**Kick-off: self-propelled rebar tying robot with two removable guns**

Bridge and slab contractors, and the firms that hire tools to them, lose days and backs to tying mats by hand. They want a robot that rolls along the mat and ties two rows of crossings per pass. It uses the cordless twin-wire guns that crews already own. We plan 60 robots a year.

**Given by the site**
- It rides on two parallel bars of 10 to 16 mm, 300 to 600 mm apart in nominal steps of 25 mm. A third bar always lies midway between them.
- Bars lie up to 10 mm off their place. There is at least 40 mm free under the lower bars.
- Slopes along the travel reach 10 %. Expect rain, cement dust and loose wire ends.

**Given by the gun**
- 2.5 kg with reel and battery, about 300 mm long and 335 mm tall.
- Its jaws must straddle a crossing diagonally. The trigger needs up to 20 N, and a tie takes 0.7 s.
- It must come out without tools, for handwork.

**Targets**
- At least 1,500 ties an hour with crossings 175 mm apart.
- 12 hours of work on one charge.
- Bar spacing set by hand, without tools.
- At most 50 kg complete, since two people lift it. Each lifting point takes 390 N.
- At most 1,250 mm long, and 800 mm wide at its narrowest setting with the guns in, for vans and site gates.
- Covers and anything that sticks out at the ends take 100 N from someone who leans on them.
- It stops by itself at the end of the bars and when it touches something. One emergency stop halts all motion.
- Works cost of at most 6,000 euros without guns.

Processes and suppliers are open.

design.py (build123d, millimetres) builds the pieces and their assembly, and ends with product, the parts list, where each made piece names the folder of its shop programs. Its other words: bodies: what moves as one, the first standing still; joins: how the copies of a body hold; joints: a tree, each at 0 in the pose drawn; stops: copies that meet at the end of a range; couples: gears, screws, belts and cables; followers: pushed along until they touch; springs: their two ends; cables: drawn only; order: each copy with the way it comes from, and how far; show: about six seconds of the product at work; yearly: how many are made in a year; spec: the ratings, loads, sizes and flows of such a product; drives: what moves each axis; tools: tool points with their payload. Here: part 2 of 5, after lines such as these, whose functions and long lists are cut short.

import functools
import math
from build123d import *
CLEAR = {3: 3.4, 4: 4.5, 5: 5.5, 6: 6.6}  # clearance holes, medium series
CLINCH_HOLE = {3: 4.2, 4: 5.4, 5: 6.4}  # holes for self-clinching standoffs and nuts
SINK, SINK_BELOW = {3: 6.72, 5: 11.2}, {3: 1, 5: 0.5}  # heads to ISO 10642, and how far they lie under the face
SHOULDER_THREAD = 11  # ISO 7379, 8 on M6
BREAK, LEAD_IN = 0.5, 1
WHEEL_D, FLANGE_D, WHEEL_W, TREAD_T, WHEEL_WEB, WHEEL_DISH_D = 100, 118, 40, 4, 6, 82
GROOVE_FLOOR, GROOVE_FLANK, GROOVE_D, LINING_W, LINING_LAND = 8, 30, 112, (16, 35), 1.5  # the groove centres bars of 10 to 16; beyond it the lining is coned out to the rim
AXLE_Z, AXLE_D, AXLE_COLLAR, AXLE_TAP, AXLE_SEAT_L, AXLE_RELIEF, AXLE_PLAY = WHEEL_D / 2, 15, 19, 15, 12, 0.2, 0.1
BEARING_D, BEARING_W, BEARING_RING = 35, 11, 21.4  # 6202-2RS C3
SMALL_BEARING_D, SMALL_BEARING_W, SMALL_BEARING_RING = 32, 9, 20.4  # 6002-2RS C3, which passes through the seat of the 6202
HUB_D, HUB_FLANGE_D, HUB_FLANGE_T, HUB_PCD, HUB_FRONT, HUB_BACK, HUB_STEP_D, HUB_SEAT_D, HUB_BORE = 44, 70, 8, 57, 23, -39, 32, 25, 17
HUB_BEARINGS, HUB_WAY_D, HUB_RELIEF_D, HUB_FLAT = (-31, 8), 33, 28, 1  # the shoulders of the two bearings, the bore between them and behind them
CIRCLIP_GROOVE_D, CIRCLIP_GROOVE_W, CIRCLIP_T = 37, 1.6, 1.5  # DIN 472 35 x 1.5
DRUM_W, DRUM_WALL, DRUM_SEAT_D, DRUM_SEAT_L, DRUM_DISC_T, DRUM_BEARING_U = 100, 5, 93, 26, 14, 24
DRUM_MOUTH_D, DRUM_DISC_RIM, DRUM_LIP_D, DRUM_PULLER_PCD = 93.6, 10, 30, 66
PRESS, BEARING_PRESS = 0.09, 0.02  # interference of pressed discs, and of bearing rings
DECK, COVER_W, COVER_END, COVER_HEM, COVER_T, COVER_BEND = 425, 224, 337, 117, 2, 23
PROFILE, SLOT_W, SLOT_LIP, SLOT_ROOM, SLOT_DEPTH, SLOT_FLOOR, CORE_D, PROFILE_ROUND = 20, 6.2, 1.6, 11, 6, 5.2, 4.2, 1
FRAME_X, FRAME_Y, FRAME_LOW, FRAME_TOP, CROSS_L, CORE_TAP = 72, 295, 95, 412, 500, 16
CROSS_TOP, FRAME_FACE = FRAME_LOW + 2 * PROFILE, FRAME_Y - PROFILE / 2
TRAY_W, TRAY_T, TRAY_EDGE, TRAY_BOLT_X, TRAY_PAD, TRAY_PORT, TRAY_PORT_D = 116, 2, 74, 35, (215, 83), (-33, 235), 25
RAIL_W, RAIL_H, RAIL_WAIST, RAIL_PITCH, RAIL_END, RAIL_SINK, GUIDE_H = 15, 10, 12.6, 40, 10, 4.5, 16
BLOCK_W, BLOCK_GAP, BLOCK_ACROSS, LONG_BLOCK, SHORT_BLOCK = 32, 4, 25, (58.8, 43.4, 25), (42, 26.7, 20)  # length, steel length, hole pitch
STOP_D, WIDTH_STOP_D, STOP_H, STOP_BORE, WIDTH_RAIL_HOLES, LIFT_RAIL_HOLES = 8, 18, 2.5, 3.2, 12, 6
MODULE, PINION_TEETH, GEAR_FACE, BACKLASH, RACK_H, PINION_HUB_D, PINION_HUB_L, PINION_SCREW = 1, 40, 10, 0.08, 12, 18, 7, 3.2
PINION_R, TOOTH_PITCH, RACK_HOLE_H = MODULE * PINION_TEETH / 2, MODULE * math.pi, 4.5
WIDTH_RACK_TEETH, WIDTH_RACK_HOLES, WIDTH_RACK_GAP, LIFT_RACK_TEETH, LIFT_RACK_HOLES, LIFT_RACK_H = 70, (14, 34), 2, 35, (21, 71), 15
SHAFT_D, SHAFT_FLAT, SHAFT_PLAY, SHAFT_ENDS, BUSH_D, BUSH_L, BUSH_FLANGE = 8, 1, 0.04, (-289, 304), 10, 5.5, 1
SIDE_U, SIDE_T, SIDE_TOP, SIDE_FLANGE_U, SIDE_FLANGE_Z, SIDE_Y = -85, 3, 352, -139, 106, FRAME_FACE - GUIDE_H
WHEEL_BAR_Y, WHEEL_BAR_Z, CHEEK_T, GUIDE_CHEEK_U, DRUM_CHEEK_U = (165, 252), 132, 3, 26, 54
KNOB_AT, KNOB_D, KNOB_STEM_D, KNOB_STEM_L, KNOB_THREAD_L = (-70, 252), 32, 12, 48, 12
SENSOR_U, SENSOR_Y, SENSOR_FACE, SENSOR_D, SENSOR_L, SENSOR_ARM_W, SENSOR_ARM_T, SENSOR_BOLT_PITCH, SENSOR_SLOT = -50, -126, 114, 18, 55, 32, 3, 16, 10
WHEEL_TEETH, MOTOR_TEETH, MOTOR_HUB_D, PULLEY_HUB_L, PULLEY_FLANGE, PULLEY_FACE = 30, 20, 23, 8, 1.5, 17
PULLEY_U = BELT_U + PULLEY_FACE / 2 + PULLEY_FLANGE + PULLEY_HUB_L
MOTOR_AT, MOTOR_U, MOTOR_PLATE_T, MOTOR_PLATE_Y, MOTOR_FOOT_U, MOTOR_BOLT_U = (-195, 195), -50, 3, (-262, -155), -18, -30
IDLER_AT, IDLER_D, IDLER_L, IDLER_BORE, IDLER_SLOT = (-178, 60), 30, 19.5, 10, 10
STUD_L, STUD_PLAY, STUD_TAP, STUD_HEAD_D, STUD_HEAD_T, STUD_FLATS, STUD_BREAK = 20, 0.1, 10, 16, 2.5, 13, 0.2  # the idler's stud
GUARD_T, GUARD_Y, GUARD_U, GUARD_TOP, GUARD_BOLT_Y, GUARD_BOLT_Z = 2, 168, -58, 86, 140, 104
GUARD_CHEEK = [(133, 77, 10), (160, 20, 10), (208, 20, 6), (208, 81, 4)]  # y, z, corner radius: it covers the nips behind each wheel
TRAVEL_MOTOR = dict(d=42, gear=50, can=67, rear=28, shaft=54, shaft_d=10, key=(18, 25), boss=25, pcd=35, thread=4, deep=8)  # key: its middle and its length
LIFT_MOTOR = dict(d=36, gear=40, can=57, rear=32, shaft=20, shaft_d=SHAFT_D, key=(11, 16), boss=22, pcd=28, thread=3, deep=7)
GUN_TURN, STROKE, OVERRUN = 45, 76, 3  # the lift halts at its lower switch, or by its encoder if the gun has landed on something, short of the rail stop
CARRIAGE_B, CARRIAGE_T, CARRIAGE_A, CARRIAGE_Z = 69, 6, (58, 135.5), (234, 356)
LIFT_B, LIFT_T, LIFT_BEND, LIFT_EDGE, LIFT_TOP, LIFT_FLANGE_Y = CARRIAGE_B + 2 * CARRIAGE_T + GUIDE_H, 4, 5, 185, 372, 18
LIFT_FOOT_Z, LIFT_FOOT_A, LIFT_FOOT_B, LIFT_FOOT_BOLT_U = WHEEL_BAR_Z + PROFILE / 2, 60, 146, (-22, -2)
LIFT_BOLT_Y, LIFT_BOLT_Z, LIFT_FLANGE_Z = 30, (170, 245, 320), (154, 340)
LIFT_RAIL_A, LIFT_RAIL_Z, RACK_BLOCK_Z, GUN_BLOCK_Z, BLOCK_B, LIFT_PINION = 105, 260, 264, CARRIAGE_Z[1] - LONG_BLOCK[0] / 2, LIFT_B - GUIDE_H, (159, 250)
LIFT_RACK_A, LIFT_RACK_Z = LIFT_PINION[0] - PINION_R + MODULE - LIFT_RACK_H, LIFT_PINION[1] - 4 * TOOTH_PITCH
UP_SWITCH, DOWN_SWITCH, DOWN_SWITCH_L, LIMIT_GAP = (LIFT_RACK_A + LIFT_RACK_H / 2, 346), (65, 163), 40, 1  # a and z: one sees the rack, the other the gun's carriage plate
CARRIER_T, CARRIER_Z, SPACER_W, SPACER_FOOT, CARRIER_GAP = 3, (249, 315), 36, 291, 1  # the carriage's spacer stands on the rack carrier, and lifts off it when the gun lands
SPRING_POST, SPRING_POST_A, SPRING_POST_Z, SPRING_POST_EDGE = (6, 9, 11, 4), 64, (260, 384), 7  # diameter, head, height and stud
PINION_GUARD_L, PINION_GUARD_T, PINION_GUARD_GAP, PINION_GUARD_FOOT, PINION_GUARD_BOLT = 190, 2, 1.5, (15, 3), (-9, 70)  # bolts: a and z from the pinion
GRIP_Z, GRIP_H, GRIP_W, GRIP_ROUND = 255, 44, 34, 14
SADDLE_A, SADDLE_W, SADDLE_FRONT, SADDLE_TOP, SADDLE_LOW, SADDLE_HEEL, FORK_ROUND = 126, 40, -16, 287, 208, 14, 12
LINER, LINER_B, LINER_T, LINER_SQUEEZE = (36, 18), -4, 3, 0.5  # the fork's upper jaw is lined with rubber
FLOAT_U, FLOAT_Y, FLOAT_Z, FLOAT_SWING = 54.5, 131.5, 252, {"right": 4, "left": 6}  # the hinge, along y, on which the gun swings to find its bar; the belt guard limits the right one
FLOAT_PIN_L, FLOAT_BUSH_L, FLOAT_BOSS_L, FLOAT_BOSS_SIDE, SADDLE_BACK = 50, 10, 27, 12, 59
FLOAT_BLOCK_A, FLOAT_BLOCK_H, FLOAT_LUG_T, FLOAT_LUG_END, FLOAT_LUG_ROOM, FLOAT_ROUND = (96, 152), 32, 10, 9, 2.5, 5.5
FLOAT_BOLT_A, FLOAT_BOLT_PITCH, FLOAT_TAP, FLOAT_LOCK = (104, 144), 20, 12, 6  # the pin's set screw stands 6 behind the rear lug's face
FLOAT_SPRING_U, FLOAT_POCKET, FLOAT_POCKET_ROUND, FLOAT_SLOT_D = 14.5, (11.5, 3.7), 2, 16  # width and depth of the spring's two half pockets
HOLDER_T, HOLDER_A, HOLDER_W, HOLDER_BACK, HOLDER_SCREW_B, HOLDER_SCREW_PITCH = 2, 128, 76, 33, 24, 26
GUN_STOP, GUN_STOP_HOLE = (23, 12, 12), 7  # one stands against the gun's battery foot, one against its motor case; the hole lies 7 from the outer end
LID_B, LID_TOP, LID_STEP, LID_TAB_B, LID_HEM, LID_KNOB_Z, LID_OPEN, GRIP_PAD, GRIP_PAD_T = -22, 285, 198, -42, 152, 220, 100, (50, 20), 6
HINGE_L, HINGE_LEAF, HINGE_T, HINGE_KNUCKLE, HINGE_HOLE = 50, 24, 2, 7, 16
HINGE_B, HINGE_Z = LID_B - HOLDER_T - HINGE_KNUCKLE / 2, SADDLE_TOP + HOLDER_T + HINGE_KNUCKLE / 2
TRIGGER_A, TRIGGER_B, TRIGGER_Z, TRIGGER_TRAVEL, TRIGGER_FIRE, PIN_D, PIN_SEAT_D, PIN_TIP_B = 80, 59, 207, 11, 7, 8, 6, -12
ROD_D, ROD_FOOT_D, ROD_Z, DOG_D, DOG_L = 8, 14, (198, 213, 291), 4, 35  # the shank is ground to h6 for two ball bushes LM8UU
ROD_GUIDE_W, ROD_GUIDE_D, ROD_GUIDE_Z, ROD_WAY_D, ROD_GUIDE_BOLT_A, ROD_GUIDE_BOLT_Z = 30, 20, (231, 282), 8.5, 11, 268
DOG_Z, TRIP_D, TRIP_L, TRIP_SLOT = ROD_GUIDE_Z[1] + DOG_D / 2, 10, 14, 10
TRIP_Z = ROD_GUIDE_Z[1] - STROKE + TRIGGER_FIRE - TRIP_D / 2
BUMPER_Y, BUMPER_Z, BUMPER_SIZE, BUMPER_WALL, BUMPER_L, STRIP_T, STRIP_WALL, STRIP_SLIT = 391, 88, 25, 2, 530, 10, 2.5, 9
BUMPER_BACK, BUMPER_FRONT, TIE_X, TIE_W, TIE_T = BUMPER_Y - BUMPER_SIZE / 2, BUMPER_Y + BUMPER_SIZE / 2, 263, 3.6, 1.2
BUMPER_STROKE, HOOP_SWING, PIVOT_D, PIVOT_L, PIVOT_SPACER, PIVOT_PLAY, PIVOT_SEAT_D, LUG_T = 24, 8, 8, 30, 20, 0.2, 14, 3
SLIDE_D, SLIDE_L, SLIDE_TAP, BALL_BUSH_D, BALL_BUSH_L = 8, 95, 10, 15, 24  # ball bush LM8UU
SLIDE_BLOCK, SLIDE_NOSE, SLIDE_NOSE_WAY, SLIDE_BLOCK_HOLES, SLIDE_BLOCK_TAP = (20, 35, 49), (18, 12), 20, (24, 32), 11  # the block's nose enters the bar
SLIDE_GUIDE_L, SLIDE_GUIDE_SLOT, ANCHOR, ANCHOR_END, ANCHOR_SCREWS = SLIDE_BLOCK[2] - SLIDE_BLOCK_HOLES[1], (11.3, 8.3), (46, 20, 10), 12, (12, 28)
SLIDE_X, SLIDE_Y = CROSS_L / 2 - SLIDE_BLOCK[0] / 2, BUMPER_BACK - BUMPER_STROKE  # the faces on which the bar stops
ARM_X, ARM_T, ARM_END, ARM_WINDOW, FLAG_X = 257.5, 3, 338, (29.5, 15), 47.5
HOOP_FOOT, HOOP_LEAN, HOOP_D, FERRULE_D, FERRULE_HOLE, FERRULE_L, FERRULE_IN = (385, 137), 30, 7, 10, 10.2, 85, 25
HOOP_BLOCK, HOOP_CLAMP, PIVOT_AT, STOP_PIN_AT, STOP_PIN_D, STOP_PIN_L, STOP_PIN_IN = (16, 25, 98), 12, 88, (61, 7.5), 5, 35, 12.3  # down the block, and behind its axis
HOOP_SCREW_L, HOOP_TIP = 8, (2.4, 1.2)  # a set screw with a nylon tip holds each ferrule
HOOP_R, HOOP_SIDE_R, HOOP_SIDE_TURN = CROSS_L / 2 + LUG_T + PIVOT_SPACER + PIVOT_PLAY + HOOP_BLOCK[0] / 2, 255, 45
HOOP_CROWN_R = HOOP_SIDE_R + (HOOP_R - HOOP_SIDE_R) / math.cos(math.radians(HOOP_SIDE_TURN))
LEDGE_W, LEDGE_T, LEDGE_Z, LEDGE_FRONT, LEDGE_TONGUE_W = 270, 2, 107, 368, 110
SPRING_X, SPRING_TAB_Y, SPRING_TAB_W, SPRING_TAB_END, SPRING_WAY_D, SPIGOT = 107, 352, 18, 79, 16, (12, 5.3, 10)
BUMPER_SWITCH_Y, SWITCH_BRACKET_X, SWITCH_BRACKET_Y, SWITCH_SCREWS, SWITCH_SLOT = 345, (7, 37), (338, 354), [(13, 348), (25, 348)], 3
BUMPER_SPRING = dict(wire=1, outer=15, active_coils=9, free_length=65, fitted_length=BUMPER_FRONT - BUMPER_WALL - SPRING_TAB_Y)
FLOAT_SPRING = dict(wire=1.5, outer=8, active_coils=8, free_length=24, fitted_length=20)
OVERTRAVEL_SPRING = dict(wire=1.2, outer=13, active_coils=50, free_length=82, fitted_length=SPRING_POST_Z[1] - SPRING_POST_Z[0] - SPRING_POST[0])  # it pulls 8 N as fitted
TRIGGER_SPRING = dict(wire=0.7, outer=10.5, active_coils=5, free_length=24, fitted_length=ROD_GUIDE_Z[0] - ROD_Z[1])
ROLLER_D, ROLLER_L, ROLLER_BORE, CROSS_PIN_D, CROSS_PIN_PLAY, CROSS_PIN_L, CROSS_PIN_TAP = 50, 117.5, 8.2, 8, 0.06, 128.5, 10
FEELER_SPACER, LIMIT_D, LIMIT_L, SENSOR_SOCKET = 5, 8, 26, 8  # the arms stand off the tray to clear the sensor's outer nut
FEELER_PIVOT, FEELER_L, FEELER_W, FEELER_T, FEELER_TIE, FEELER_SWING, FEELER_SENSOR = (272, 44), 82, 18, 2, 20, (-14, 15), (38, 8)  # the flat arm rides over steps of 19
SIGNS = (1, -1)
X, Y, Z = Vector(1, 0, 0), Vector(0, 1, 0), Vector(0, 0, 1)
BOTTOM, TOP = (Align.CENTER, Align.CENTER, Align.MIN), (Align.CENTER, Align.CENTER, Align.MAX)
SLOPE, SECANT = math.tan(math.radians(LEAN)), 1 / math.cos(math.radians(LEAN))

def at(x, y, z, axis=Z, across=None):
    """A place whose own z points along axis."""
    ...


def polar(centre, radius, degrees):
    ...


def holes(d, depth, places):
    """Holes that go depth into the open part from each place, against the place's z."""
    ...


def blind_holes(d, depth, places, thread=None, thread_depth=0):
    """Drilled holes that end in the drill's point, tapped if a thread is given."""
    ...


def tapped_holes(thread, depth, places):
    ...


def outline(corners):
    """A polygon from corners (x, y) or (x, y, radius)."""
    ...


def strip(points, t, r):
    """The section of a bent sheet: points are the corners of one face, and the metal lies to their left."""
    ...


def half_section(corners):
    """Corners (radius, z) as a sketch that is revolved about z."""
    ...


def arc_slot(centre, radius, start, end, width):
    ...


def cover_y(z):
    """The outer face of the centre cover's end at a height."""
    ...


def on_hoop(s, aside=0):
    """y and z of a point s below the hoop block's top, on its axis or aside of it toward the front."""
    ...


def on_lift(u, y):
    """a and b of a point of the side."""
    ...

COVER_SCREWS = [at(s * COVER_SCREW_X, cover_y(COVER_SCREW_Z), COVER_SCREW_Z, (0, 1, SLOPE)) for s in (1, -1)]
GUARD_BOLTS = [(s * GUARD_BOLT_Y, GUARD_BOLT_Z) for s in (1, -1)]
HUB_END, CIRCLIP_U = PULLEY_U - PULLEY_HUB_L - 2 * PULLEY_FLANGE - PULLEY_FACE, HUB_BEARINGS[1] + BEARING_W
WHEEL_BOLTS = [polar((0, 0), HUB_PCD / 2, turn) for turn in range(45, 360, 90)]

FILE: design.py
def make_wheel_hub():
    """Bearing seats 32 and 35 N7, each with its own shoulder; pulley seat 25 h7."""
    seat, step, body, flange, bore, face = HUB_SEAT_D / 2 - 0.01, HUB_STEP_D / 2, HUB_D / 2 - 0.02, HUB_FLANGE_D / 2, (BEARING_D - BEARING_PRESS) / 2, -WHEEL_WEB / 2
    way, small, mouth = HUB_WAY_D / 2, (SMALL_BEARING_D - BEARING_PRESS) / 2, HUB_BEARINGS[0] + SMALL_BEARING_W
    with BuildPart() as hub:
        revolve(half_section([(HUB_BORE / 2, HUB_END), (seat - BREAK, HUB_END), (seat, HUB_END + BREAK), (seat, PULLEY_U), (step, PULLEY_U), (step, HUB_BACK), (body, HUB_BACK),
                              (body, face - HUB_FLANGE_T), (flange, face - HUB_FLANGE_T), (flange, face), (body, face), (body, HUB_FRONT - BREAK), (body - BREAK, HUB_FRONT),
                              (bore + BREAK, HUB_FRONT), (bore, HUB_FRONT - BREAK), (bore, HUB_BEARINGS[1]), (way, HUB_BEARINGS[1]), (way, mouth + LEAD_IN), (small, mouth),
                              (small, HUB_BEARINGS[0]), (HUB_RELIEF_D / 2, HUB_BEARINGS[0]), (HUB_RELIEF_D / 2, HUB_BEARINGS[0] - 2), (HUB_BORE / 2, HUB_BEARINGS[0] - 2)]), Axis.Z)
        holes(CIRCLIP_GROOVE_D, CIRCLIP_GROOVE_W, [at(0, 0, CIRCLIP_U + CIRCLIP_GROOVE_W)])
        holes(5, HUB_FLANGE_T, [at(*spot, face) for spot in WHEEL_BOLTS])
        with Locations((HUB_SEAT_D / 2, 0, PULLEY_U - PULLEY_HUB_L / 2)):
            Box(2 * HUB_FLAT, HUB_SEAT_D, PULLEY_HUB_L - 2, mode=Mode.SUBTRACT)
    return hub.part


WHEEL_FLARE = 6  # the slope between rim and dish
WHEEL_GROOVE = [(WHEEL_D / 2 - TREAD_T, LINING_W[0] / 2), (FLANGE_D / 2 - 2, LINING_W[1] / 2)]
TREAD_GROOVE = [(WHEEL_D / 2, GROOVE_FLOOR / 2), (GROOVE_D / 2, GROOVE_FLOOR / 2 + (GROOVE_D - WHEEL_D) / 2 * math.tan(math.radians(GROOVE_FLANK))), (FLANGE_D / 2, LINING_W[1] / 2 - LINING_LAND)]


def make_guide_wheel():
    with BuildPart() as wheel:
        side, dish = WHEEL_W / 2, WHEEL_DISH_D / 2
        half = WHEEL_GROOVE + [(FLANGE_D / 2, LINING_W[1] / 2), (FLANGE_D / 2, side - LEAD_IN), (FLANGE_D / 2 - LEAD_IN, side), (dish + WHEEL_FLARE, side), (dish, side - WHEEL_FLARE), (dish, WHEEL_WEB / 2),
                               (HUB_D / 2 + BREAK, WHEEL_WEB / 2), (HUB_D / 2, WHEEL_WEB / 2 - BREAK)]
        revolve(half_section(half + [(r, -z) for r, z in half[::-1]]), Axis.Z)
        holes(CLEAR[5], WHEEL_WEB, [at(*spot, WHEEL_WEB / 2) for spot in WHEEL_BOLTS])
    return wheel.part


def make_wheel_tread():
    """Moulded into the wheel's groove."""
    with BuildPart() as tread:
        half = WHEEL_GROOVE + [(FLANGE_D / 2, LINING_W[1] / 2)] + TREAD_GROOVE[::-1]
        revolve(half_section(half + [(r, -z) for r, z in half[::-1]]), Axis.Z)
    return tread.part


def make_drum():
    """Each disc passes freely through the mouth, and is pressed only over the last 10, up to a shoulder."""
    with BuildPart() as drum:
        r, end, mouth, seat, floor = WHEEL_D / 2, DRUM_W / 2, DRUM_MOUTH_D / 2, DRUM_SEAT_D / 2, DRUM_W / 2 - DRUM_SEAT_L
        half = [(r, end - BREAK), (r - BREAK, end), (mouth + BREAK, end), (mouth, end - BREAK), (mouth, floor + DRUM_DISC_RIM + LEAD_IN), (seat, floor + DRUM_DISC_RIM), (seat, floor), (r - DRUM_WALL, floor)]
        revolve(half_section(half + [(x, -z) for x, z in half[::-1]]), Axis.Z)
    return drum.part


DRUM_PULLERS = [at(s * DRUM_PULLER_PCD / 2, 0, DRUM_DISC_RIM) for s in SIGNS]


def make_drum_disc():
    """Takes its bearing, 35 N7, before it is pressed into the drum; two threads take a puller."""
    with BuildPart() as disc:
        rim, bore, boss = (DRUM_SEAT_D + PRESS) / 2, (BEARING_D - BEARING_PRESS) / 2, HUB_D / 2
        revolve(half_section([(bore + BREAK, 0), (rim - BREAK, 0), (rim, BREAK), (rim, DRUM_DISC_RIM), (boss, DRUM_DISC_RIM), (boss, DRUM_DISC_T), (DRUM_LIP_D / 2, DRUM_DISC_T),
                              (DRUM_LIP_D / 2, BEARING_W), (bore, BEARING_W), (bore, BREAK)]), Axis.Z)
        holes(5, DRUM_DISC_RIM, DRUM_PULLERS)
    return disc.part


def motor_bolts(motor, centre=(0, 0)):
    return [polar(centre, motor["pcd"] / 2, turn) for turn in range(45, 360, 90)]


def make_motor_bracket():
    with BuildPart() as bracket:
        (y, z), (first, last), back = MOTOR_AT, MOTOR_PLATE_Y, MOTOR_U - MOTOR_PLATE_T
        crown = TRAVEL_MOTOR["d"] / 2 + 5
        extrude(Plane.XZ.offset(-last) * strip([(back, z + crown + 1), (back, LIFT_FOOT_Z), (MOTOR_FOOT_U, LIFT_FOOT_Z)], MOTOR_PLATE_T, MOTOR_PLATE_T + 1), last - first)
        knee = LIFT_FOOT_Z + PROFILE
        extrude(Plane.YZ * outline([(first, 0), (last, 0), (last, knee, 10), (y + crown, z + crown, 15), (y - crown, z + crown, 15), (first, knee, 10)]), back - 1, both=True, mode=Mode.INTERSECT)
        holes(TRAVEL_MOTOR["boss"] + 0.2, MOTOR_PLATE_T, [at(MOTOR_U, y, z, X)])
        holes(CLEAR[4], MOTOR_PLATE_T, [at(MOTOR_U, *spot, X) for spot in motor_bolts(TRAVEL_MOTOR, MOTOR_AT)])
        holes(CLEAR[5], MOTOR_PLATE_T, [at(MOTOR_BOLT_U, -bar, LIFT_FOOT_Z + MOTOR_PLATE_T) for bar in WHEEL_BAR_Y])
    return bracket.part


def sleeve(outside, bore, length):
    with BuildPart() as tube:
        revolve(half_section([(bore / 2, 0), (outside / 2 - BREAK, 0), (outside / 2, BREAK), (outside / 2, length - BREAK), (outside / 2 - BREAK, length), (bore / 2, length)]), Axis.Z)
    return tube.part


def make_belt_idler():
    return sleeve(IDLER_D, IDLER_BORE, IDLER_L)


def make_idler_stud():
    """The idler runs greased on it; a spanner holds its head while the screw in its foot is tightened."""
    r, head, top = (IDLER_BORE - STUD_PLAY) / 2, STUD_HEAD_D / 2, STUD_L + STUD_HEAD_T
    with BuildPart() as stud:
        revolve(half_section([(0, 0), (r - STUD_BREAK, 0), (r, STUD_BREAK), (r, STUD_L), (head, STUD_L), (head, top - BREAK), (head - BREAK, top), (0, top)]), Axis.Z)
        with Locations((0, 0, STUD_L)), GridLocations(STUD_FLATS + head, 0, 2, 1):
            Box(head, STUD_HEAD_D, STUD_HEAD_T, align=BOTTOM, mode=Mode.SUBTRACT)
        tapped_holes(6, STUD_TAP, [at(0, 0, 0, -Z)])
    return stud.part


def make_belt_guard():
    """A roof against wire ends, and a cheek before the nips at each wheel."""
    top, (end, low), shoulder = GUARD_BOLT_Z + 9, GUARD_CHEEK[2][:2], GUARD_CHEEK[-1][1]
    half = GUARD_CHEEK + [(GUARD_Y, shoulder, 1), (GUARD_Y, top + 1)]
    with BuildPart() as guard:
        extrude(Plane.XZ * strip([(SIDE_U, top), (SIDE_U, GUARD_TOP), (GUARD_U, GUARD_TOP), (GUARD_U, low - 1)], GUARD_T, GUARD_T), end + 1, both=True)
        extrude(Plane.YZ * outline(half + [(-c[0], *c[1:]) for c in half[::-1]]), SIDE_U - 1, both=True, mode=Mode.INTERSECT)
        holes(CLEAR[4], GUARD_T, [at(SIDE_U + GUARD_T, *spot, X) for spot in GUARD_BOLTS])
    return guard.part


SENSOR_SEAT = WHEEL_BAR_Z - PROFILE / 2 - SENSOR_ARM_T


def make_sensor_bracket():
    """Lies under a wheel bar; its slot sets where the robot stops."""
    first, last = -WHEEL_BAR_Y[0] - PROFILE / 2, SENSOR_Y + (SENSOR_ARM_W + SENSOR_SLOT) / 2
    with BuildPart() as bracket:
        with BuildSketch():
            with Locations((0, (first + last) / 2)):
                RectangleRounded(SENSOR_ARM_W, last - first, 4)
            with Locations((0, -WHEEL_BAR_Y[0])), GridLocations(SENSOR_BOLT_PITCH, 0, 2, 1):
                Circle(CLEAR[5] / 2, mode=Mode.SUBTRACT)
            with Locations((0, SENSOR_Y)):
                SlotCenterToCenter(SENSOR_SLOT, SENSOR_D + BREAK, rotation=90, mode=Mode.SUBTRACT)
        extrude(amount=SENSOR_ARM_T)
    return bracket.part


KNOB_RELIEF = (6, 3)  # diameter and width of the thread's run-out


def make_knob_stem():
    with BuildPart() as stem:
        r, neck, end = KNOB_STEM_D / 2, KNOB_STEM_L + KNOB_RELIEF[1], KNOB_STEM_L + KNOB_THREAD_L
        revolve(half_section([(0, 0), (r - BREAK, 0), (r, BREAK), (r, KNOB_STEM_L), (KNOB_RELIEF[0] / 2, KNOB_STEM_L), (KNOB_RELIEF[0] / 2, neck), (4, neck), (4, end - LEAD_IN), (4 - LEAD_IN, end), (0, end)]), Axis.Z)
        tapped_holes(6, AXLE_TAP, [at(0, 0, 0, -Z)])
    return stem.part


# ---------------------------------------------------------------- lifts and holders

def rail_holes(count):
    return [(k - (count - 1) / 2) * RAIL_PITCH for k in range(count)]


LIFT_FOOT_BOLTS = [on_lift(u, WHEEL_BAR_Y[0]) for u in LIFT_FOOT_BOLT_U]
PINION_GUARD_BOLTS = [(PINION_GUARD_BOLT[0], s * PINION_GUARD_BOLT[1]) for s in SIGNS]
ON_PINION = at(LIFT_PINION[0], LIFT_B, LIFT_PINION[1], -Y)


def make_lift_plate():
    with BuildPart() as plate:
        back, rib = LIFT_B + LIFT_T, LIFT_FOOT_Z + LIFT_BEND + 2 * LIFT_T
        knee = (back + SIDE_U * math.sqrt(2), back)
        extrude(Plane.XY.offset(rib) * strip([(LIFT_EDGE, back), knee, on_lift(SIDE_U, LIFT_FLANGE_Y)], LIFT_T, LIFT_BEND), LIFT_TOP - rib)
        extrude(Plane.YZ.offset(LIFT_FOOT_A) * strip([(LIFT_B, rib), (LIFT_B, LIFT_FOOT_Z), (LIFT_FOOT_B, LIFT_FOOT_Z)], LIFT_T, LIFT_BEND), UP_SWITCH[0] + 12 - LIFT_FOOT_A)
        extrude(Plane.XZ * outline([(LIFT_FOOT_A, LIFT_TOP), (LIFT_FOOT_A - 2 * PROFILE, LIFT_FLANGE_Z[1]), (SIDE_U, LIFT_FLANGE_Z[1]), (SIDE_U, LIFT_TOP)]), -LIFT_FOOT_B, mode=Mode.SUBTRACT)
        face = lambda spots: [at(a, LIFT_B, z, -Y) for a, z in spots]
        holes(3, LIFT_T, face((LIFT_RAIL_A, LIFT_RAIL_Z + z) for z in rail_holes(LIFT_RAIL_HOLES)))
        holes(LIMIT_D, LIFT_T, face([UP_SWITCH, DOWN_SWITCH]))  # M8 x 1 for the limit switches
        holes(CLEAR[4], LIFT_T, [ON_PINION * Pos(*spot) for spot in PINION_GUARD_BOLTS])
        holes(LIFT_MOTOR["boss"] + 0.2, LIFT_T, face([LIFT_PINION]))
        holes(CLEAR[3], LIFT_T, face(motor_bolts(LIFT_MOTOR, LIFT_PINION)))
        with BuildSketch(Plane.XZ.offset(-LIFT_B)):
            with Locations((TRIGGER_A, TRIP_Z)):
                SlotCenterToCenter(TRIP_SLOT, CLEAR[5], rotation=90)
        extrude(amount=-LIFT_T, mode=Mode.SUBTRACT)
        holes(CLEAR[5], LIFT_T, [at(*spot, LIFT_FOOT_Z + LIFT_T) for spot in LIFT_FOOT_BOLTS])
        holes(CLEAR[5], LIFT_T, [Rot(0, 0, -GUN_TURN) * at(SIDE_U + LIFT_T, LIFT_BOLT_Y, z, X) for z in LIFT_BOLT_Z])
    return plate.part


GUN_BLOCK_HOLES, RACK_BLOCK_HOLES = ([(LIFT_RAIL_A + s * BLOCK_ACROSS / 2, z + k * block[2] / 2) for s in SIGNS for k in SIGNS] for z, block in ((GUN_BLOCK_Z, LONG_BLOCK), (RACK_BLOCK_Z, SHORT_BLOCK)))
CARRIER_RACK_HOLES = [(LIFT_RACK_A + RACK_HOLE_H, LIFT_RACK_Z + z) for z in LIFT_RACK_HOLES]
ROD_GUIDE_BOLTS = [(TRIGGER_A + s * ROD_GUIDE_BOLT_A, ROD_GUIDE_BOLT_Z) for s in (1, -1)]
FLOAT_BOLTS = [(a, FLOAT_Z + s * FLOAT_BOLT_PITCH / 2) for a in FLOAT_BOLT_A for s in SIGNS]
SPACER_A = (LIFT_RAIL_A - SPACER_W / 2, LIFT_RAIL_A + SPACER_W / 2)


def make_carriage_plate():
    """Flat in a and z, its front face on top; the step in its lower edge trips the lower switch."""
    (left, right), (low, high), (first, last) = CARRIAGE_A, CARRIAGE_Z, FLOAT_BLOCK_A
    flag, shoulder = DOWN_SWITCH[1] + STROKE - 1, 2 * FLOAT_Z - low
    with BuildPart() as plate:
        with BuildSketch():
            add(outline([(left, flag, 3), (first, flag, 1.5), (first, low, 1.5), (last, low, 3), (last, shoulder, 3), (right, shoulder, 6), (right, high, 3), (TRIGGER_A, high, 6), (left, DOG_Z + PROFILE, 6)]))
            with Locations((TRIGGER_A, DOG_Z + TRIGGER_TRAVEL / 2 - 1)):
                SlotOverall(TRIGGER_TRAVEL + DOG_D + 2, DOG_D + 1, rotation=90, mode=Mode.SUBTRACT)
        extrude(amount=-CARRIAGE_T)
        for d, places in ((3, [at(*spot, 0) for spot in GUN_BLOCK_HOLES]), (5, [at(*spot, -CARRIAGE_T, -Z) for spot in FLOAT_BOLTS])):
            with Locations(*places):
                CounterSinkHole(CLEAR[d] / 2, SINK[d] / 2 + SINK_BELOW[d], CARRIAGE_T, 90)
        holes(4, CARRIAGE_T, [at(*spot, 0) for spot in ROD_GUIDE_BOLTS])
    return plate.part


def make_carriage_spacer():
    """Lies between the carriage plate and its block; its arm takes the upper end of the overtravel spring."""
    (left, right), high, z, edge = SPACER_A, CARRIAGE_Z[1], SPRING_POST_Z[1], SPRING_POST_EDGE
    with BuildPart() as spacer:
        extrude(outline([(left, SPACER_FOOT, 3), (right, SPACER_FOOT, 3), (right, high, 3), (left + edge, high, 6), (SPRING_POST_A + edge, z + edge, 6), (SPRING_POST_A - edge, z + edge, 6),
                         (SPRING_POST_A - edge, z - edge, 6), (left, high - PROFILE, 6)]), CARRIAGE_T)
        holes(CLEAR[3], CARRIAGE_T, [at(*spot, CARRIAGE_T) for spot in GUN_BLOCK_HOLES])
        holes(4, CARRIAGE_T, [at(SPRING_POST_A, z, CARRIAGE_T)])
    return spacer.part


def make_rack_carrier():
    """Runs on the lower block with the rack, and takes the lower end of the overtravel spring."""
    (low, high), left, leg, right = CARRIER_Z, SPACER_A[0], SPACER_A[1] + CARRIER_GAP, CARRIAGE_A[1]
    tip, arm = SPRING_POST_A - SPRING_POST_EDGE, SPRING_POST_Z[0] + SPRING_POST_EDGE
    with BuildPart() as carrier:
        extrude(outline([(tip, low, 6), (right, low, 3), (right, high, 3), (leg, high, 3), (leg, SPACER_FOOT, 2), (left, SPACER_FOOT, 3), (left, arm, 6), (tip, arm, 6)]), CARRIER_T)
        for d, spots in ((CLEAR[3], RACK_BLOCK_HOLES), (CLEAR[4], CARRIER_RACK_HOLES), (4, [(SPRING_POST_A, SPRING_POST_Z[0])])):
            holes(d, CARRIER_T, [at(*spot, CARRIER_T) for spot in spots])
    return carrier.part


def make_pinion_guard():
    """Stands on the lift plate at z = 0, round the pinion; its long lip covers the rack's teeth over the whole stroke."""
    room, high, lip = PINION_R + MODULE + PINION_GUARD_GAP, GUIDE_H + PINION_GUARD_GAP, MODULE - PINION_R + PINION_GUARD_GAP
    with BuildPart() as guard:
        with BuildSketch(), Locations((lip, 0)):
            Rectangle(PINION_GUARD_FOOT[0], PINION_GUARD_L, align=(Align.MIN, Align.CENTER))
        extrude(amount=PINION_GUARD_FOOT[1])
        fillet(guard.edges().filter_by(Axis.Z).group_by(Axis.X)[-1], 6)
        for wall, mode in ((PINION_GUARD_T, Mode.ADD), (0, Mode.SUBTRACT)):
            with BuildSketch():
                Circle(room + wall)
                with Locations((lip + wall, 0)):
                    Rectangle(LIFT_RACK_H, PINION_GUARD_L, align=(Align.MAX, Align.CENTER))
            extrude(amount=high + wall, mode=mode)
        split(bisect_by=Plane.YZ.offset(CARRIAGE_A[1] + PINION_GUARD_GAP - LIFT_PINION[0]))
        holes(CLEAR[4], PINION_GUARD_FOOT[1], [at(*spot, PINION_GUARD_FOOT[1]) for spot in PINION_GUARD_BOLTS])
    return guard.part


def on_float(u, y):
    """a and b of a point that is measured from the hinge, on the face of the float block's rear lug."""
    return on_lift(FLOAT_U + u, FLOAT_Y + y)


FLOAT = at(*on_float(0, 0), FLOAT_Z, X + Y, X - Y)  # x along u, y down, z along the hinge
FLOAT_GAP = BUSH_FLANGE + PIVOT_PLAY / 2
FLOAT_SPAN = FLOAT_BOSS_L + 2 * FLOAT_GAP
SADDLE_FACE, FLOAT_MOUTH = FLOAT * at(0, 0, -FLOAT_GAP), FLOAT * at(0, 0, -FLOAT_SPAN - FLOAT_LUG_T, -Z)
FLOAT_LOCK_HOLE, FLOAT_BORE_L = at(*on_float(0, FLOAT_LOCK), FLOAT_Z + FLOAT_BLOCK_H / 2), FLOAT_PIN_L + 1
FORK_LOW, FORK_TOP = GRIP_Z - GRIP_H / 2, GRIP_Z + GRIP_H / 2 + LINER_T - LINER_SQUEEZE


def float_pocket():
    """The saddle's half of the window in which the spring lies; a swing either way squeezes it."""
    with BuildSketch() as pocket:
        with Locations((FLOAT_SPRING_U, 0)):
            RectangleRounded(FLOAT_POCKET[0], FLOAT_SPRING["fitted_length"], FLOAT_POCKET_ROUND)
    return pocket.sketch


def float_block_outline(swing):
    """In a and b: a yoke with a lug at each end of the pin; the saddle's side meets its back at each end of the swing."""
    (left, right), swing = FLOAT_BLOCK_A, math.radians(swing)
    back = -(FLOAT_BOSS_SIDE + FLOAT_BLOCK_H / 2 * math.sin(swing)) / math.cos(swing)
    tip = on_float(FLOAT_LUG_END, -FLOAT_SPAN - FLOAT_LUG_T)
    return outline([(left, CARRIAGE_B, 1), (right, CARRIAGE_B, 1), (right, sum(on_float(0, 0)) - right, 3), (*on_float(back, 0), FLOAT_ROUND), (*on_float(back, -FLOAT_SPAN), FLOAT_ROUND),
                    (*on_float(FLOAT_LUG_END, -FLOAT_SPAN), LEAD_IN), (*tip, 1), (left, sum(tip) - left, 3)])

def float_block(swing):
    """Its half of the spring's window is open outward, so that the saddle slides in with the spring."""
    with BuildPart() as block:
        extrude(Plane.XY.offset(FLOAT_Z) * float_block_outline(swing), FLOAT_BLOCK_H / 2, both=True)
        with BuildSketch(Plane.XY.offset(FLOAT_Z)), Locations(on_float(FLOAT_SPRING_U + FLOAT_SLOT_D / 2, FLOAT_POCKET[1] - FLOAT_SLOT_D / 2)):
            SlotCenterToCenter(FLOAT_SLOT_D, FLOAT_SLOT_D, rotation=-GUN_TURN)
        extrude(amount=FLOAT_SPRING["fitted_length"] / 2, both=True, mode=Mode.SUBTRACT)
        blind_holes(PIVOT_D, FLOAT_BORE_L, [FLOAT_MOUTH])  # H7, both lugs in line
        holes(4, FLOAT_BLOCK_H / 2, [FLOAT_LOCK_HOLE])
        tapped_holes(5, FLOAT_TAP, [at(a, CARRIAGE_B, z, Y) for a, z in FLOAT_BOLTS])
    return block.part


def make_float_block():
    return float_block(FLOAT_SWING["right"])


def make_wide_float_block():
    """For the drum side, whose gun must find its own bar."""
    return float_block(FLOAT_SWING["left"])


def saddle_outline():
    """In b and z: a fork that takes the gun's grip on its lower jaw; the cover is screwed hard onto that jaw's lip."""
    return outline([(SADDLE_BACK, FORK_LOW), (SADDLE_BACK, SADDLE_TOP), (SADDLE_FRONT, SADDLE_TOP), (SADDLE_FRONT, FORK_TOP, 3), (GRIP_W / 2, FORK_TOP, FORK_ROUND), (GRIP_W / 2, FORK_LOW, FORK_ROUND),
                    (LID_B, FORK_LOW, 3), (LID_B, SADDLE_LOW, 3), (SADDLE_HEEL, SADDLE_LOW, 10), (SADDLE_HEEL + FORK_LOW - SADDLE_LOW, FORK_LOW, 10)])


LUG_NOTCH = (FLOAT_LUG_END + FLOAT_LUG_ROOM, FLOAT_BLOCK_H / 2 + FLOAT_LUG_ROOM, FLOAT_Z - SADDLE_LOW + 1)  # room for the front lug: outward, up and down from the hinge
HOLDER_SCREWS = [(s * HOLDER_SCREW_PITCH / 2, b) for b in (HINGE_B + HINGE_HOLE, HOLDER_SCREW_B) for s in (1, -1)]
GUN_STOP_SCREWS = [(s * 1.5 * HOLDER_SCREW_PITCH, HOLDER_SCREW_B) for s in SIGNS]
SADDLE_TAPS, KNOB_TAP = (SADDLE_TOP - FORK_TOP, 10), 14  # through the upper lip, and blind behind it
ON_SADDLE = Pos(-SADDLE_A, 0, 0) * SADDLE_FACE


def make_grip_saddle():
    out, up, down = LUG_NOTCH
    with BuildPart() as saddle:
        extrude(Plane.YZ * saddle_outline(), SADDLE_W / 2, both=True)
        split(bisect_by=Plane(ON_SADDLE), keep=Keep.BOTTOM)
        extrude(ON_SADDLE * float_pocket(), -FLOAT_POCKET[1], mode=Mode.SUBTRACT)
        split(bisect_by=Plane(ON_SADDLE * at(-FLOAT_BOSS_SIDE, 0, 0, X)))
        notch = outline([(out, down), (out, -up, FLOAT_ROUND), (-FLOAT_BOSS_SIDE, -up), (-FLOAT_BOSS_SIDE, down)])
        extrude(ON_SADDLE * Pos(0, 0, -FLOAT_BOSS_L) * notch, -SADDLE_W, mode=Mode.SUBTRACT)
        holes(BUSH_D, FLOAT_BOSS_L, [ON_SADDLE])  # H7
        holes(4, SADDLE_TAPS[0], [at(a, b, SADDLE_TOP) for a, b in HOLDER_SCREWS[:2]])
        tapped_holes(4, SADDLE_TAPS[1], [at(a, b, SADDLE_TOP) for a, b in HOLDER_SCREWS[2:]])
        tapped_holes(5, KNOB_TAP, [at(0, LID_B, LID_KNOB_Z, -Y)])
    return saddle.part


def make_holder_top():
    left, right, front = HOLDER_A - SADDLE_A - HOLDER_W / 2, HOLDER_A - SADDLE_A + HOLDER_W / 2, LID_B - HOLDER_T
    ear, neck = GUN_STOP_SCREWS[0][0] + GUN_STOP_HOLE - BREAK, 2 * HOLDER_SCREW_B - HOLDER_BACK
    with BuildPart() as top:
        with BuildSketch():
            add(outline([(left, front, 4), (right, front, 4), (right, neck, 2), (ear, neck, 2), (ear, HOLDER_BACK, 4), (-ear, HOLDER_BACK, 4), (-ear, neck, 4), (left, neck, 4)]))
            with Locations(*HOLDER_SCREWS, *GUN_STOP_SCREWS):
                Circle(CLEAR[4] / 2, mode=Mode.SUBTRACT)
        extrude(amount=HOLDER_T)
    return top.part


def make_gun_stop():
    """Hangs from z = 0 under the holder's top; the two stops put the gun's nose over the bar, within 1."""
    with BuildPart() as block:
        with Locations((GUN_STOP_HOLE - GUN_STOP[0] / 2, 0, 0)):
            Box(*GUN_STOP, align=TOP)
        holes(4, GUN_STOP[2], [at(0, 0, 0)])
    return block.part


def make_grip_liner():
    """40 Shore A; it takes up the scatter of the moulded grip."""
    with BuildPart() as liner:
        with BuildSketch():
            RectangleRounded(*LINER, 3)
        extrude(amount=LINER_T)
    return liner.part


LID_SCREWS = [(s * HOLDER_SCREW_PITCH / 2, HINGE_Z - HINGE_HOLE) for s in (1, -1)]


def make_holder_cover():
    with BuildPart() as lid:
        left, right, knee = HOLDER_A - SADDLE_A - HOLDER_W / 2, HOLDER_A - SADDLE_A + HOLDER_W / 2, LID_STEP - 8
        extrude(Plane.YZ * strip([(LID_TAB_B, LID_HEM - 1), (LID_TAB_B, LID_STEP), (LID_B, LID_STEP), (LID_B, LID_TOP)], HOLDER_T, HOLDER_T), HOLDER_W, both=True)
        extrude(Plane.XZ * outline([(left, LID_TOP + 1), (left, knee, 8), (left + 12, LID_HEM + 8, 14), (right - 4, LID_HEM, 14), (right, knee, 8), (right, LID_TOP + 1)]), HOLDER_W, both=True, mode=Mode.INTERSECT)
        holes(CLEAR[4], HOLDER_T, [at(a, LID_B, z, Y) for a, z in LID_SCREWS])
        holes(CLEAR[5] + BREAK, HOLDER_T, [at(0, LID_B, LID_KNOB_Z, Y)])
    return lid.part


def make_grip_pad():
    """40 Shore A; the shut cover squeezes it by a sixth."""
    with BuildPart() as pad:
        with BuildSketch():
            RectangleRounded(*GRIP_PAD, 3)
        extrude(amount=GRIP_PAD_T)
    return pad.part


ROD_BUSH_Z = [ROD_GUIDE_Z[1] - k * BALL_BUSH_L for k in (2, 1)]


def make_trigger_guide():
    """Two ball bushes take the couple of the overhung pin; the spring bears on the floor under them."""
    with BuildPart() as guide:
        with Locations((0, CARRIAGE_B - ROD_GUIDE_D / 2, ROD_GUIDE_Z[0])):
            Box(ROD_GUIDE_W, ROD_GUIDE_D, ROD_GUIDE_Z[1] - ROD_GUIDE_Z[0], align=BOTTOM)
        mouth = [at(0, TRIGGER_B, ROD_GUIDE_Z[1])]
        blind_holes(BALL_BUSH_D, ROD_GUIDE_Z[1] - ROD_BUSH_Z[0], mouth)  # H7
        holes(ROD_WAY_D, ROD_GUIDE_Z[1] - ROD_GUIDE_Z[0], mouth)
        holes(CLEAR[4], ROD_GUIDE_D, [at(a - TRIGGER_A, CARRIAGE_B, z, Y) for a, z in ROD_GUIDE_BOLTS])
    return guide.part


def make_trigger_rod(shank=ROD_D):
    """Hard where the balls run, soft at both cross holes."""
    with BuildPart() as rod:
        r, foot, (low, seat, high) = shank / 2, ROD_FOOT_D / 2, ROD_Z
        revolve(half_section([(0, low), (foot - BREAK, low), (foot, low + BREAK), (foot, seat), (r, seat, BREAK), (r, high - LEAD_IN), (r - LEAD_IN, high), (0, high)]), Axis.Z)
        holes(PIN_SEAT_D, ROD_FOOT_D, [at(0, foot, TRIGGER_Z, Y)])
        holes(DOG_D, ROD_FOOT_D, [at(0, foot, DOG_Z, Y)])
    return rod.part


TRIGGER_PIN_L = TRIGGER_B - ROD_FOOT_D / 2 - PIN_TIP_B


def make_trigger_pin():
    with BuildPart() as pin:
        r, seat, end = PIN_D / 2, PIN_SEAT_D / 2 + 0.015, 1 - ROD_FOOT_D
        revolve(half_section([(0, end), (seat - BREAK, end), (seat, end + LEAD_IN), (seat, 0), (r, 0), (r, TRIGGER_PIN_L, 2), (0, TRIGGER_PIN_L)]), Axis.Z)
    return pin.part


def make_trigger_stop():
    """Set in its slot to the firing height."""
    return sleeve(TRIP_D, 5, TRIP_L)


# ---------------------------------------------------------------- bumpers and bar-end detectors

def make_bumper_ledge():
    with BuildPart() as ledge:
        riser = lambda z: cover_y(z) - (COVER_T + LEDGE_T) * SECANT
        low, relief = LEDGE_Z - LEDGE_T, SPRING_TAB_Y - 3 * LEDGE_T
        extrude(Plane.YZ * strip([(FRAME_FACE + 2, CROSS_TOP), (riser(CROSS_TOP), CROSS_TOP), (riser(low), low), (LEDGE_FRONT, low)], LEDGE_T, LEDGE_T), LEDGE_W / 2, both=True)
        with BuildSketch(Plane.XY.offset(CROSS_TOP - 2 * LEDGE_T)):  # the tongue passes between the posts
            with Locations(*((s * (LEDGE_TONGUE_W + LEDGE_W) / 2, FRAME_Y) for s in (1, -1))):
                Rectangle(LEDGE_W, LEDGE_W)
        extrude(amount=PROFILE, mode=Mode.SUBTRACT)
        with BuildSketch(Plane.XY.offset(low)):
            with Locations(*((s * SPRING_X, relief + PROFILE) for s in (1, -1))):
                Rectangle(SPRING_TAB_W + 2 * LEDGE_T, 2 * PROFILE)
        extrude(amount=LEDGE_T, mode=Mode.SUBTRACT)
        for s in (1, -1):
            extrude(Plane.YZ.offset(s * SPRING_X) * strip([(SPRING_TAB_Y, SPRING_TAB_END), (SPRING_TAB_Y, LEDGE_Z), (relief, LEDGE_Z)], LEDGE_T, LEDGE_T), SPRING_TAB_W / 2, both=True)
        holes(CLEAR[5], LEDGE_T, [at(s * SPRING_X, SPRING_TAB_Y, BUMPER_Z, Y) for s in (1, -1)] + [at(s * TRAY_BOLT_X, FRAME_Y, CROSS_TOP + LEDGE_T) for s in (1, -1)])
        with BuildSketch(Plane.XY.offset(low)), Locations(*SWITCH_SCREWS):  # the slots set the switching point
            SlotCenterToCenter(SWITCH_SLOT, CLEAR[4], rotation=90)
        extrude(amount=LEDGE_T, mode=Mode.SUBTRACT)
        holes(CLINCH_HOLE[4], LEDGE_T, [place * Pos(0, 0, -COVER_T) for place in COVER_SCREWS])
    return ledge.part


PIVOT, STOP_PIN = on_hoop(PIVOT_AT), on_hoop(STOP_PIN_AT[0], -STOP_PIN_AT[1])
LUG_BOLTS = [(FRAME_Y, FRAME_LOW + k * PROFILE / 2) for k in (1, 3)]
SLIDE_BOLTS = [(SLIDE_Y + (s * SLIDE_BLOCK_HOLES[1] - SLIDE_BLOCK[2]) / 2, BUMPER_Z + k * SLIDE_BLOCK_HOLES[0] / 2) for s in SIGNS for k in SIGNS]


def make_switch_bracket():
    """Hangs under the ledge."""
    (end, face), (back, front), top = SWITCH_BRACKET_X, SWITCH_BRACKET_Y, LEDGE_Z - LEDGE_T
    with BuildPart() as bracket:
        extrude(Plane.XZ.offset(-front) * strip([(face, SPRING_TAB_END), (face, top), (end, top)], LEDGE_T, LEDGE_T), front - back)
        holes(CLEAR[4], LEDGE_T, [at(*spot, top) for spot in SWITCH_SCREWS])
        holes(LIMIT_D + BREAK, LEDGE_T, [at(face, BUMPER_SWITCH_Y, BUMPER_Z, X)])
    return bracket.part


def make_bumper_lug():
    """Carries a guide of the bar, and the pivot and the stop slot of the hoop."""
    with BuildPart() as lug:
        back, front, (y, z) = FRAME_FACE, FRAME_FACE + PROFILE, PIVOT
        nose, top = SLIDE_Y - BREAK, BUMPER_Z + SLIDE_BLOCK[1] / 2 + BREAK
        reach, way = math.dist(PIVOT, STOP_PIN), math.degrees(math.atan2(STOP_PIN[1] - z, STOP_PIN[0] - y))
        with BuildSketch():
            add(outline([(back, CROSS_TOP, 3), (back, FRAME_LOW, 8), (y - 10, z - 11, 10), (nose, z - 11, 10), (nose, top, 3), (front + 12, top, 10), (front, CROSS_TOP, 3)]))
            for d, spots in ((CLEAR[5], LUG_BOLTS), (CLEAR[4], SLIDE_BOLTS), (6.2, [PIVOT])):
                with Locations(*spots):
                    Circle(d / 2, mode=Mode.SUBTRACT)
            add(arc_slot(PIVOT, reach, way, way + HOOP_SWING, STOP_PIN_D + 0.3), mode=Mode.SUBTRACT)
        extrude(amount=LUG_T / 2, both=True)
    return lug.part


SLIDE_BOLT_PLACES = [at(SLIDE_BLOCK[0] / 2, z - BUMPER_Z, y - SLIDE_Y, X) for y, z in SLIDE_BOLTS]


def make_slide_block():
    """A ball bush is bonded into each end; the two, 37 apart, keep the bar square wherever it is hit. Its shoulder lies on z = 0."""
    with BuildPart() as block:
        Box(*SLIDE_BLOCK, align=TOP)
        Cylinder(SLIDE_NOSE[0] / 2, SLIDE_NOSE[1], align=BOTTOM)
        holes(BALL_BUSH_D, SLIDE_BLOCK[2] + SLIDE_NOSE[1], [at(0, 0, SLIDE_NOSE[1])])  # H7
        tapped_holes(4, SLIDE_BLOCK_TAP, SLIDE_BOLT_PLACES)
    return block.part


def slide_guide_slot():
    with BuildSketch() as slot:
        SlotOverall(*SLIDE_GUIDE_SLOT)
    return slot.sketch


def make_slide_guide():
    """Holds up the bar's other end, whose shaft floats 1.5 each way across."""
    with BuildPart() as guide:
        Box(*SLIDE_BLOCK[:2], SLIDE_GUIDE_L, align=TOP)
        extrude(slide_guide_slot(), -SLIDE_GUIDE_L, mode=Mode.SUBTRACT)
        holes(CLEAR[4], SLIDE_BLOCK[0], SLIDE_BOLT_PLACES[:2])
    return guide.part


def make_shaft_anchor():
    """Screwed inside the bar's front wall, it holds the shaft of the ball bushes square."""
    with BuildPart() as anchor:
        with Locations((ANCHOR_END - ANCHOR[0] / 2, 0, 0)):
            Box(*ANCHOR, align=TOP)
        holes(SLIDE_D, ANCHOR[2], [at(0, 0, 0)])  # H7
        holes(4, ANCHOR[2], [at(-x, 0, 0) for x in ANCHOR_SCREWS])
    return anchor.part


def make_bumper_arm():
    """Fillet welded to the back of the bar. A hoop's pin lies in the window of each outer one; the third is the flag of the switch."""
    low, high, edge = BUMPER_Z - BUMPER_SIZE / 2, BUMPER_Z + BUMPER_SIZE / 2, STOP_PIN[0] - STOP_PIN_D / 2
    with BuildPart() as arm:
        with BuildSketch():
            add(outline([(BUMPER_BACK, low), (BUMPER_BACK, high), (ARM_END, high, 5), (ARM_END, low, 5)]))
            with Locations((edge + ARM_WINDOW[0] / 2, BUMPER_Z)):
                RectangleRounded(*ARM_WINDOW, 2, mode=Mode.SUBTRACT)
        extrude(amount=ARM_T / 2, both=True)
    return arm.part


def bar_holes(wall, *spots):
    """Places along the bar's front (1) or back (-1) wall."""
    return [at(x, wall * BUMPER_SIZE / 2, 0, Y * wall) for x in spots]


ANCHOR_SCREW_X = [SLIDE_X - x for x in ANCHOR_SCREWS]


def make_bumper_bar():
    with BuildPart() as bar:
        with BuildSketch(Plane.YZ):
            Rectangle(BUMPER_SIZE, BUMPER_SIZE)
            Rectangle(BUMPER_SIZE - 2 * BUMPER_WALL, BUMPER_SIZE - 2 * BUMPER_WALL, mode=Mode.SUBTRACT)
        extrude(amount=BUMPER_L / 2, both=True)
        holes(SLIDE_D, BUMPER_WALL, bar_holes(-1, -SLIDE_X))  # H7: the floating shaft passes this wall; both are screwed against the front one
        holes(SLIDE_NOSE_WAY, BUMPER_WALL, bar_holes(-1, SLIDE_X))
        holes(CLEAR[4], BUMPER_WALL, bar_holes(1, SLIDE_X, -SLIDE_X, *ANCHOR_SCREW_X))
        holes(SPRING_WAY_D, BUMPER_WALL, bar_holes(-1, SPRING_X, -SPRING_X))
    return bar.part


def strip_outline():
    half = BUMPER_SIZE / 2
    return [(0, -half), (STRIP_T, -half, STRIP_T - 2), (STRIP_T, half, STRIP_T - 2), (0, half)]


def strip_section():
    """A hollow rubber D; the slit in its back covers the heads of the shafts' screws."""
    half, wall = BUMPER_SIZE / 2 - STRIP_WALL, STRIP_WALL
    with BuildSketch() as section:
        add(outline(strip_outline()))
        add(outline([(wall, -half, 0.5), (STRIP_T - wall, -half, 4), (STRIP_T - wall, half, 4), (wall, half, 0.5)]), mode=Mode.SUBTRACT)
        Rectangle(3 * wall, STRIP_SLIT, mode=Mode.SUBTRACT)
    return section.sketch


def make_bumper_strip():
    with BuildPart() as rubber:
        extrude(Plane.YZ * strip_section(), BUMPER_L / 2, both=True)
    return rubber.part


PIVOT_SEAT_DEPTH = HOOP_BLOCK[0] + PIVOT_SPACER + 2 * PIVOT_PLAY - PIVOT_L
STOP_PIN_HOLES = [at(-HOOP_BLOCK[0] / 2, s * STOP_PIN_AT[1], -STOP_PIN_AT[0], -X) for s in SIGNS]


def make_hoop_block():
    """Hangs from z = 0, its outer face toward +x; turned about z, the same piece serves left and right."""
    pivot = [at(HOOP_BLOCK[0] / 2, 0, -PIVOT_AT, X)]
    with BuildPart() as block:
        Box(*HOOP_BLOCK, align=TOP)
        blind_holes(FERRULE_HOLE, FERRULE_IN, [at(0, 0, 0)])
        holes(5, HOOP_BLOCK[1], [at(0, HOOP_BLOCK[1] / 2, -HOOP_CLAMP, Y)])
        holes(PIVOT_D + PIVOT_PLAY, HOOP_BLOCK[0], pivot)
        holes(PIVOT_SEAT_D, PIVOT_SEAT_DEPTH, pivot)
        blind_holes(STOP_PIN_D, STOP_PIN_IN, STOP_PIN_HOLES)
    return block.part


def make_hoop_ferrule():
    with BuildPart() as ferrule:
        with BuildSketch():
            Circle(FERRULE_D / 2)
            Circle(HOOP_D / 2, mode=Mode.SUBTRACT)
        extrude(amount=FERRULE_L)
    return ferrule.part


HOOP_BENDS = [(HOOP_SIDE_R, HOOP_SIDE_TURN), (HOOP_CROWN_R, 180 - 2 * HOOP_SIDE_TURN), (HOOP_SIDE_R, HOOP_SIDE_TURN)]


def make_hoop():
    """Springy rod: it tips back and draws the bar with it, then bends away and comes back."""
    with BuildPart() as hoop:
        with BuildLine(Plane.XZ) as path:
            run = Line((-HOOP_R, 0), (-HOOP_R, FERRULE_L))
            for radius, turn in HOOP_BENDS:
                run = JernArc(run @ 1, run % 1, radius, -turn)
            Line(run @ 1, run @ 1 - Z * FERRULE_L)
        with BuildSketch():
            with Locations((-HOOP_R, 0)):
                Circle(HOOP_D / 2)
        sweep(path=path.wire())
    return hoop.part


def make_feeler_arm():
    with BuildPart() as arm:
        with BuildSketch():
            with Locations((FEELER_L / 2, 0)):
                SlotCenterToCenter(FEELER_L, FEELER_W)
            with Locations((0, 0), (FEELER_TIE, 0), (FEELER_L, 0)):
                Circle(CLEAR[4] / 2, mode=Mode.SUBTRACT)
        extrude(amount=FEELER_T / 2, both=True)
    return arm.part


def make_cross_pin():
    """Pivot, tie and axle of a bar-end detector."""
    with BuildPart() as pin:
        Cylinder((CROSS_PIN_D - CROSS_PIN_PLAY) / 2, CROSS_PIN_L)
        chamfer(pin.edges().filter_by(GeomType.CIRCLE), BREAK)
        tapped_holes(4, CROSS_PIN_TAP, [at(0, 0, s * CROSS_PIN_L / 2, Z * s) for s in (1, -1)])
    return pin.part


def make_feeler_roller():
    return sleeve(ROLLER_D, ROLLER_BORE, ROLLER_L)


def coil(spring):
    with BuildPart() as tube:
        with BuildSketch():
            Circle(spring["outer"] / 2)
            Circle(spring["outer"] / 2 - spring["wire"], mode=Mode.SUBTRACT)
        extrude(amount=spring["fitted_length"])
    return tube.part


def make_bumper_spring():
    return coil(BUMPER_SPRING)


def make_trigger_spring():
    return coil(TRIGGER_SPRING)


def make_float_spring():
    return coil(FLOAT_SPRING)


def make_overtravel_spring():
    """Its hooks, which lie in the grooves of the two posts, are not drawn"""
    return coil(OVERTRAVEL_SPRING)


# ---------------------------------------------------------------- standard parts, modelled simply

def revolved(corners):
    with BuildPart() as part:
        revolve(half_section(corners), Axis.Z)
    return part.part


def ring(outside, bore, height):
    return revolved([(bore / 2, 0), (outside / 2, 0), (outside / 2, height), (bore / 2, height)])


def socket_screw(head, d, length, key, top, shank=()):
    """head: its corners from the bearing face up; key: the socket across flats."""
    with BuildPart() as screw:
        revolve(half_section([(0, -length), (d * 0.38, -length), (d / 2, d * 0.12 - length), *shank, *head, (0, top)]), Axis.Z)
        with BuildSketch(Plane.XY.offset(top)):
            RegularPolygon(key / 2, 6, major_radius=False)
        extrude(amount=-d * 0.4, mode=Mode.SUBTRACT)
    return screw.part


def make_cap_screw(d, length):
    head, key = {3: (5.5, 2.5), 4: (7, 3), 5: (8.5, 4), 6: (10, 5)}[d]
    return socket_screw([(d / 2, 0), (head / 2, 0), (head / 2, d * 0.9), (head / 2 - d * 0.08, d)], d, length, key, d)


def make_button_screw(d, length):
    head, key = {3: (5.7, 2), 4: (7.6, 2.5), 5: (9.5, 3), 6: (10.5, 4)}[d]
    return socket_screw([(d / 2, 0), (head / 2, 0), (head / 2, d * 0.08), (head * 0.38, d * 0.4), (d * 0.4, d * 0.55)], d, length, key, d * 0.55)


def make_countersunk_screw(d, length):
    return socket_screw([(d / 2, (d - SINK[d]) / 2), (SINK[d] / 2, 0)], d, length, {3: 2, 5: 3}[d], 0)


def make_set_screw(d, length):
    return socket_screw([(d / 2, 0)], d, length, d / 2, 0)


def make_hoop_screw():
    screw = make_set_screw(5, HOOP_SCREW_L - HOOP_TIP[1])
    with BuildPart() as tipped:
        add(screw)
        with Locations((0, 0, -HOOP_SCREW_L)):
            Cylinder(HOOP_TIP[0] / 2, HOOP_TIP[1], align=BOTTOM)
    return tipped.part


def make_shoulder_screw(length):
    """ISO 7379, 8 on M6; the shoulder stands on z = 0."""
    r = PIVOT_D / 2 - 0.02
    return socket_screw([(r, length), (6.5, length), (6.5, length + 5.5)], 6, SHOULDER_THREAD, 4, length + 5.5, shank=[(3, 0), (r, 0)])


SPRING_GROOVE = OVERTRAVEL_SPRING["outer"] / 2 + 1.5  # height of the groove for the hook


def make_spring_post():
    r, (_, head, high, stud) = SPRING_POST[0] / 2, SPRING_POST
    return socket_screw([(2, 0), (r, 0), (r, SPRING_GROOVE - 1), (r - 1, SPRING_GROOVE - 1), (r - 1, SPRING_GROOVE + 1), (head / 2, SPRING_GROOVE + 1), (head / 2, high)], 4, stud, 3, high)


def make_float_pin():
    """ISO 8735; it hangs from its tapped end at z = 0, by which it is drawn out."""
    r = PIVOT_D / 2
    return revolved([(0, -8), (2.5, -8), (2.5, 0), (r - BREAK, 0), (r, -BREAK), (r, LEAD_IN - FLOAT_PIN_L), (r - BREAK, -FLOAT_PIN_L), (0, -FLOAT_PIN_L)])


def make_nut(d, across, height, collar=0):
    with BuildPart() as nut:
        with BuildSketch():
            RegularPolygon(across / 2, 6, major_radius=False)
        extrude(amount=height)
        if collar:
            Cylinder(across * 0.46, height + collar, align=BOTTOM)
        Cylinder(d / 2, height + collar, align=BOTTOM, mode=Mode.SUBTRACT)
    return nut.part


def make_clinch_nut(d, outside):
    return revolved([(d / 2, -0.9), (CLINCH_HOLE[d] / 2, -0.9), (CLINCH_HOLE[d] / 2, 0), (outside / 2, 0), (outside / 2, 2), (d / 2, 2)])


NUT_NECK, NUT_BODY, NUT_ENDS, NUT_BALL = 1.3, 3.1, (-3.5, 7.5), 2.6


def make_slot_nut(d):
    """Its shoulders bear under the groove's lips at z = 0; the groove runs along x, and a sprung ball on its floor keeps the nut where it is put."""
    with BuildPart() as nut:
        half = [(2.9, NUT_NECK), (2.9, 0), (5, 0), (5, -1.4), (3.3, -NUT_BODY)]
        extrude(Plane.YZ.offset(NUT_ENDS[0]) * outline(half + [(-y, z) for y, z in half[::-1]]), NUT_ENDS[1] - NUT_ENDS[0])
        with Locations((NUT_ENDS[1] - NUT_BALL, 0, SLOT_LIP - SLOT_DEPTH + NUT_BALL / 2)):
            Sphere(NUT_BALL / 2, rotation=(0, 90, 0))
        Cylinder(d / 2, 3 * NUT_BODY, mode=Mode.SUBTRACT)
    return nut.part
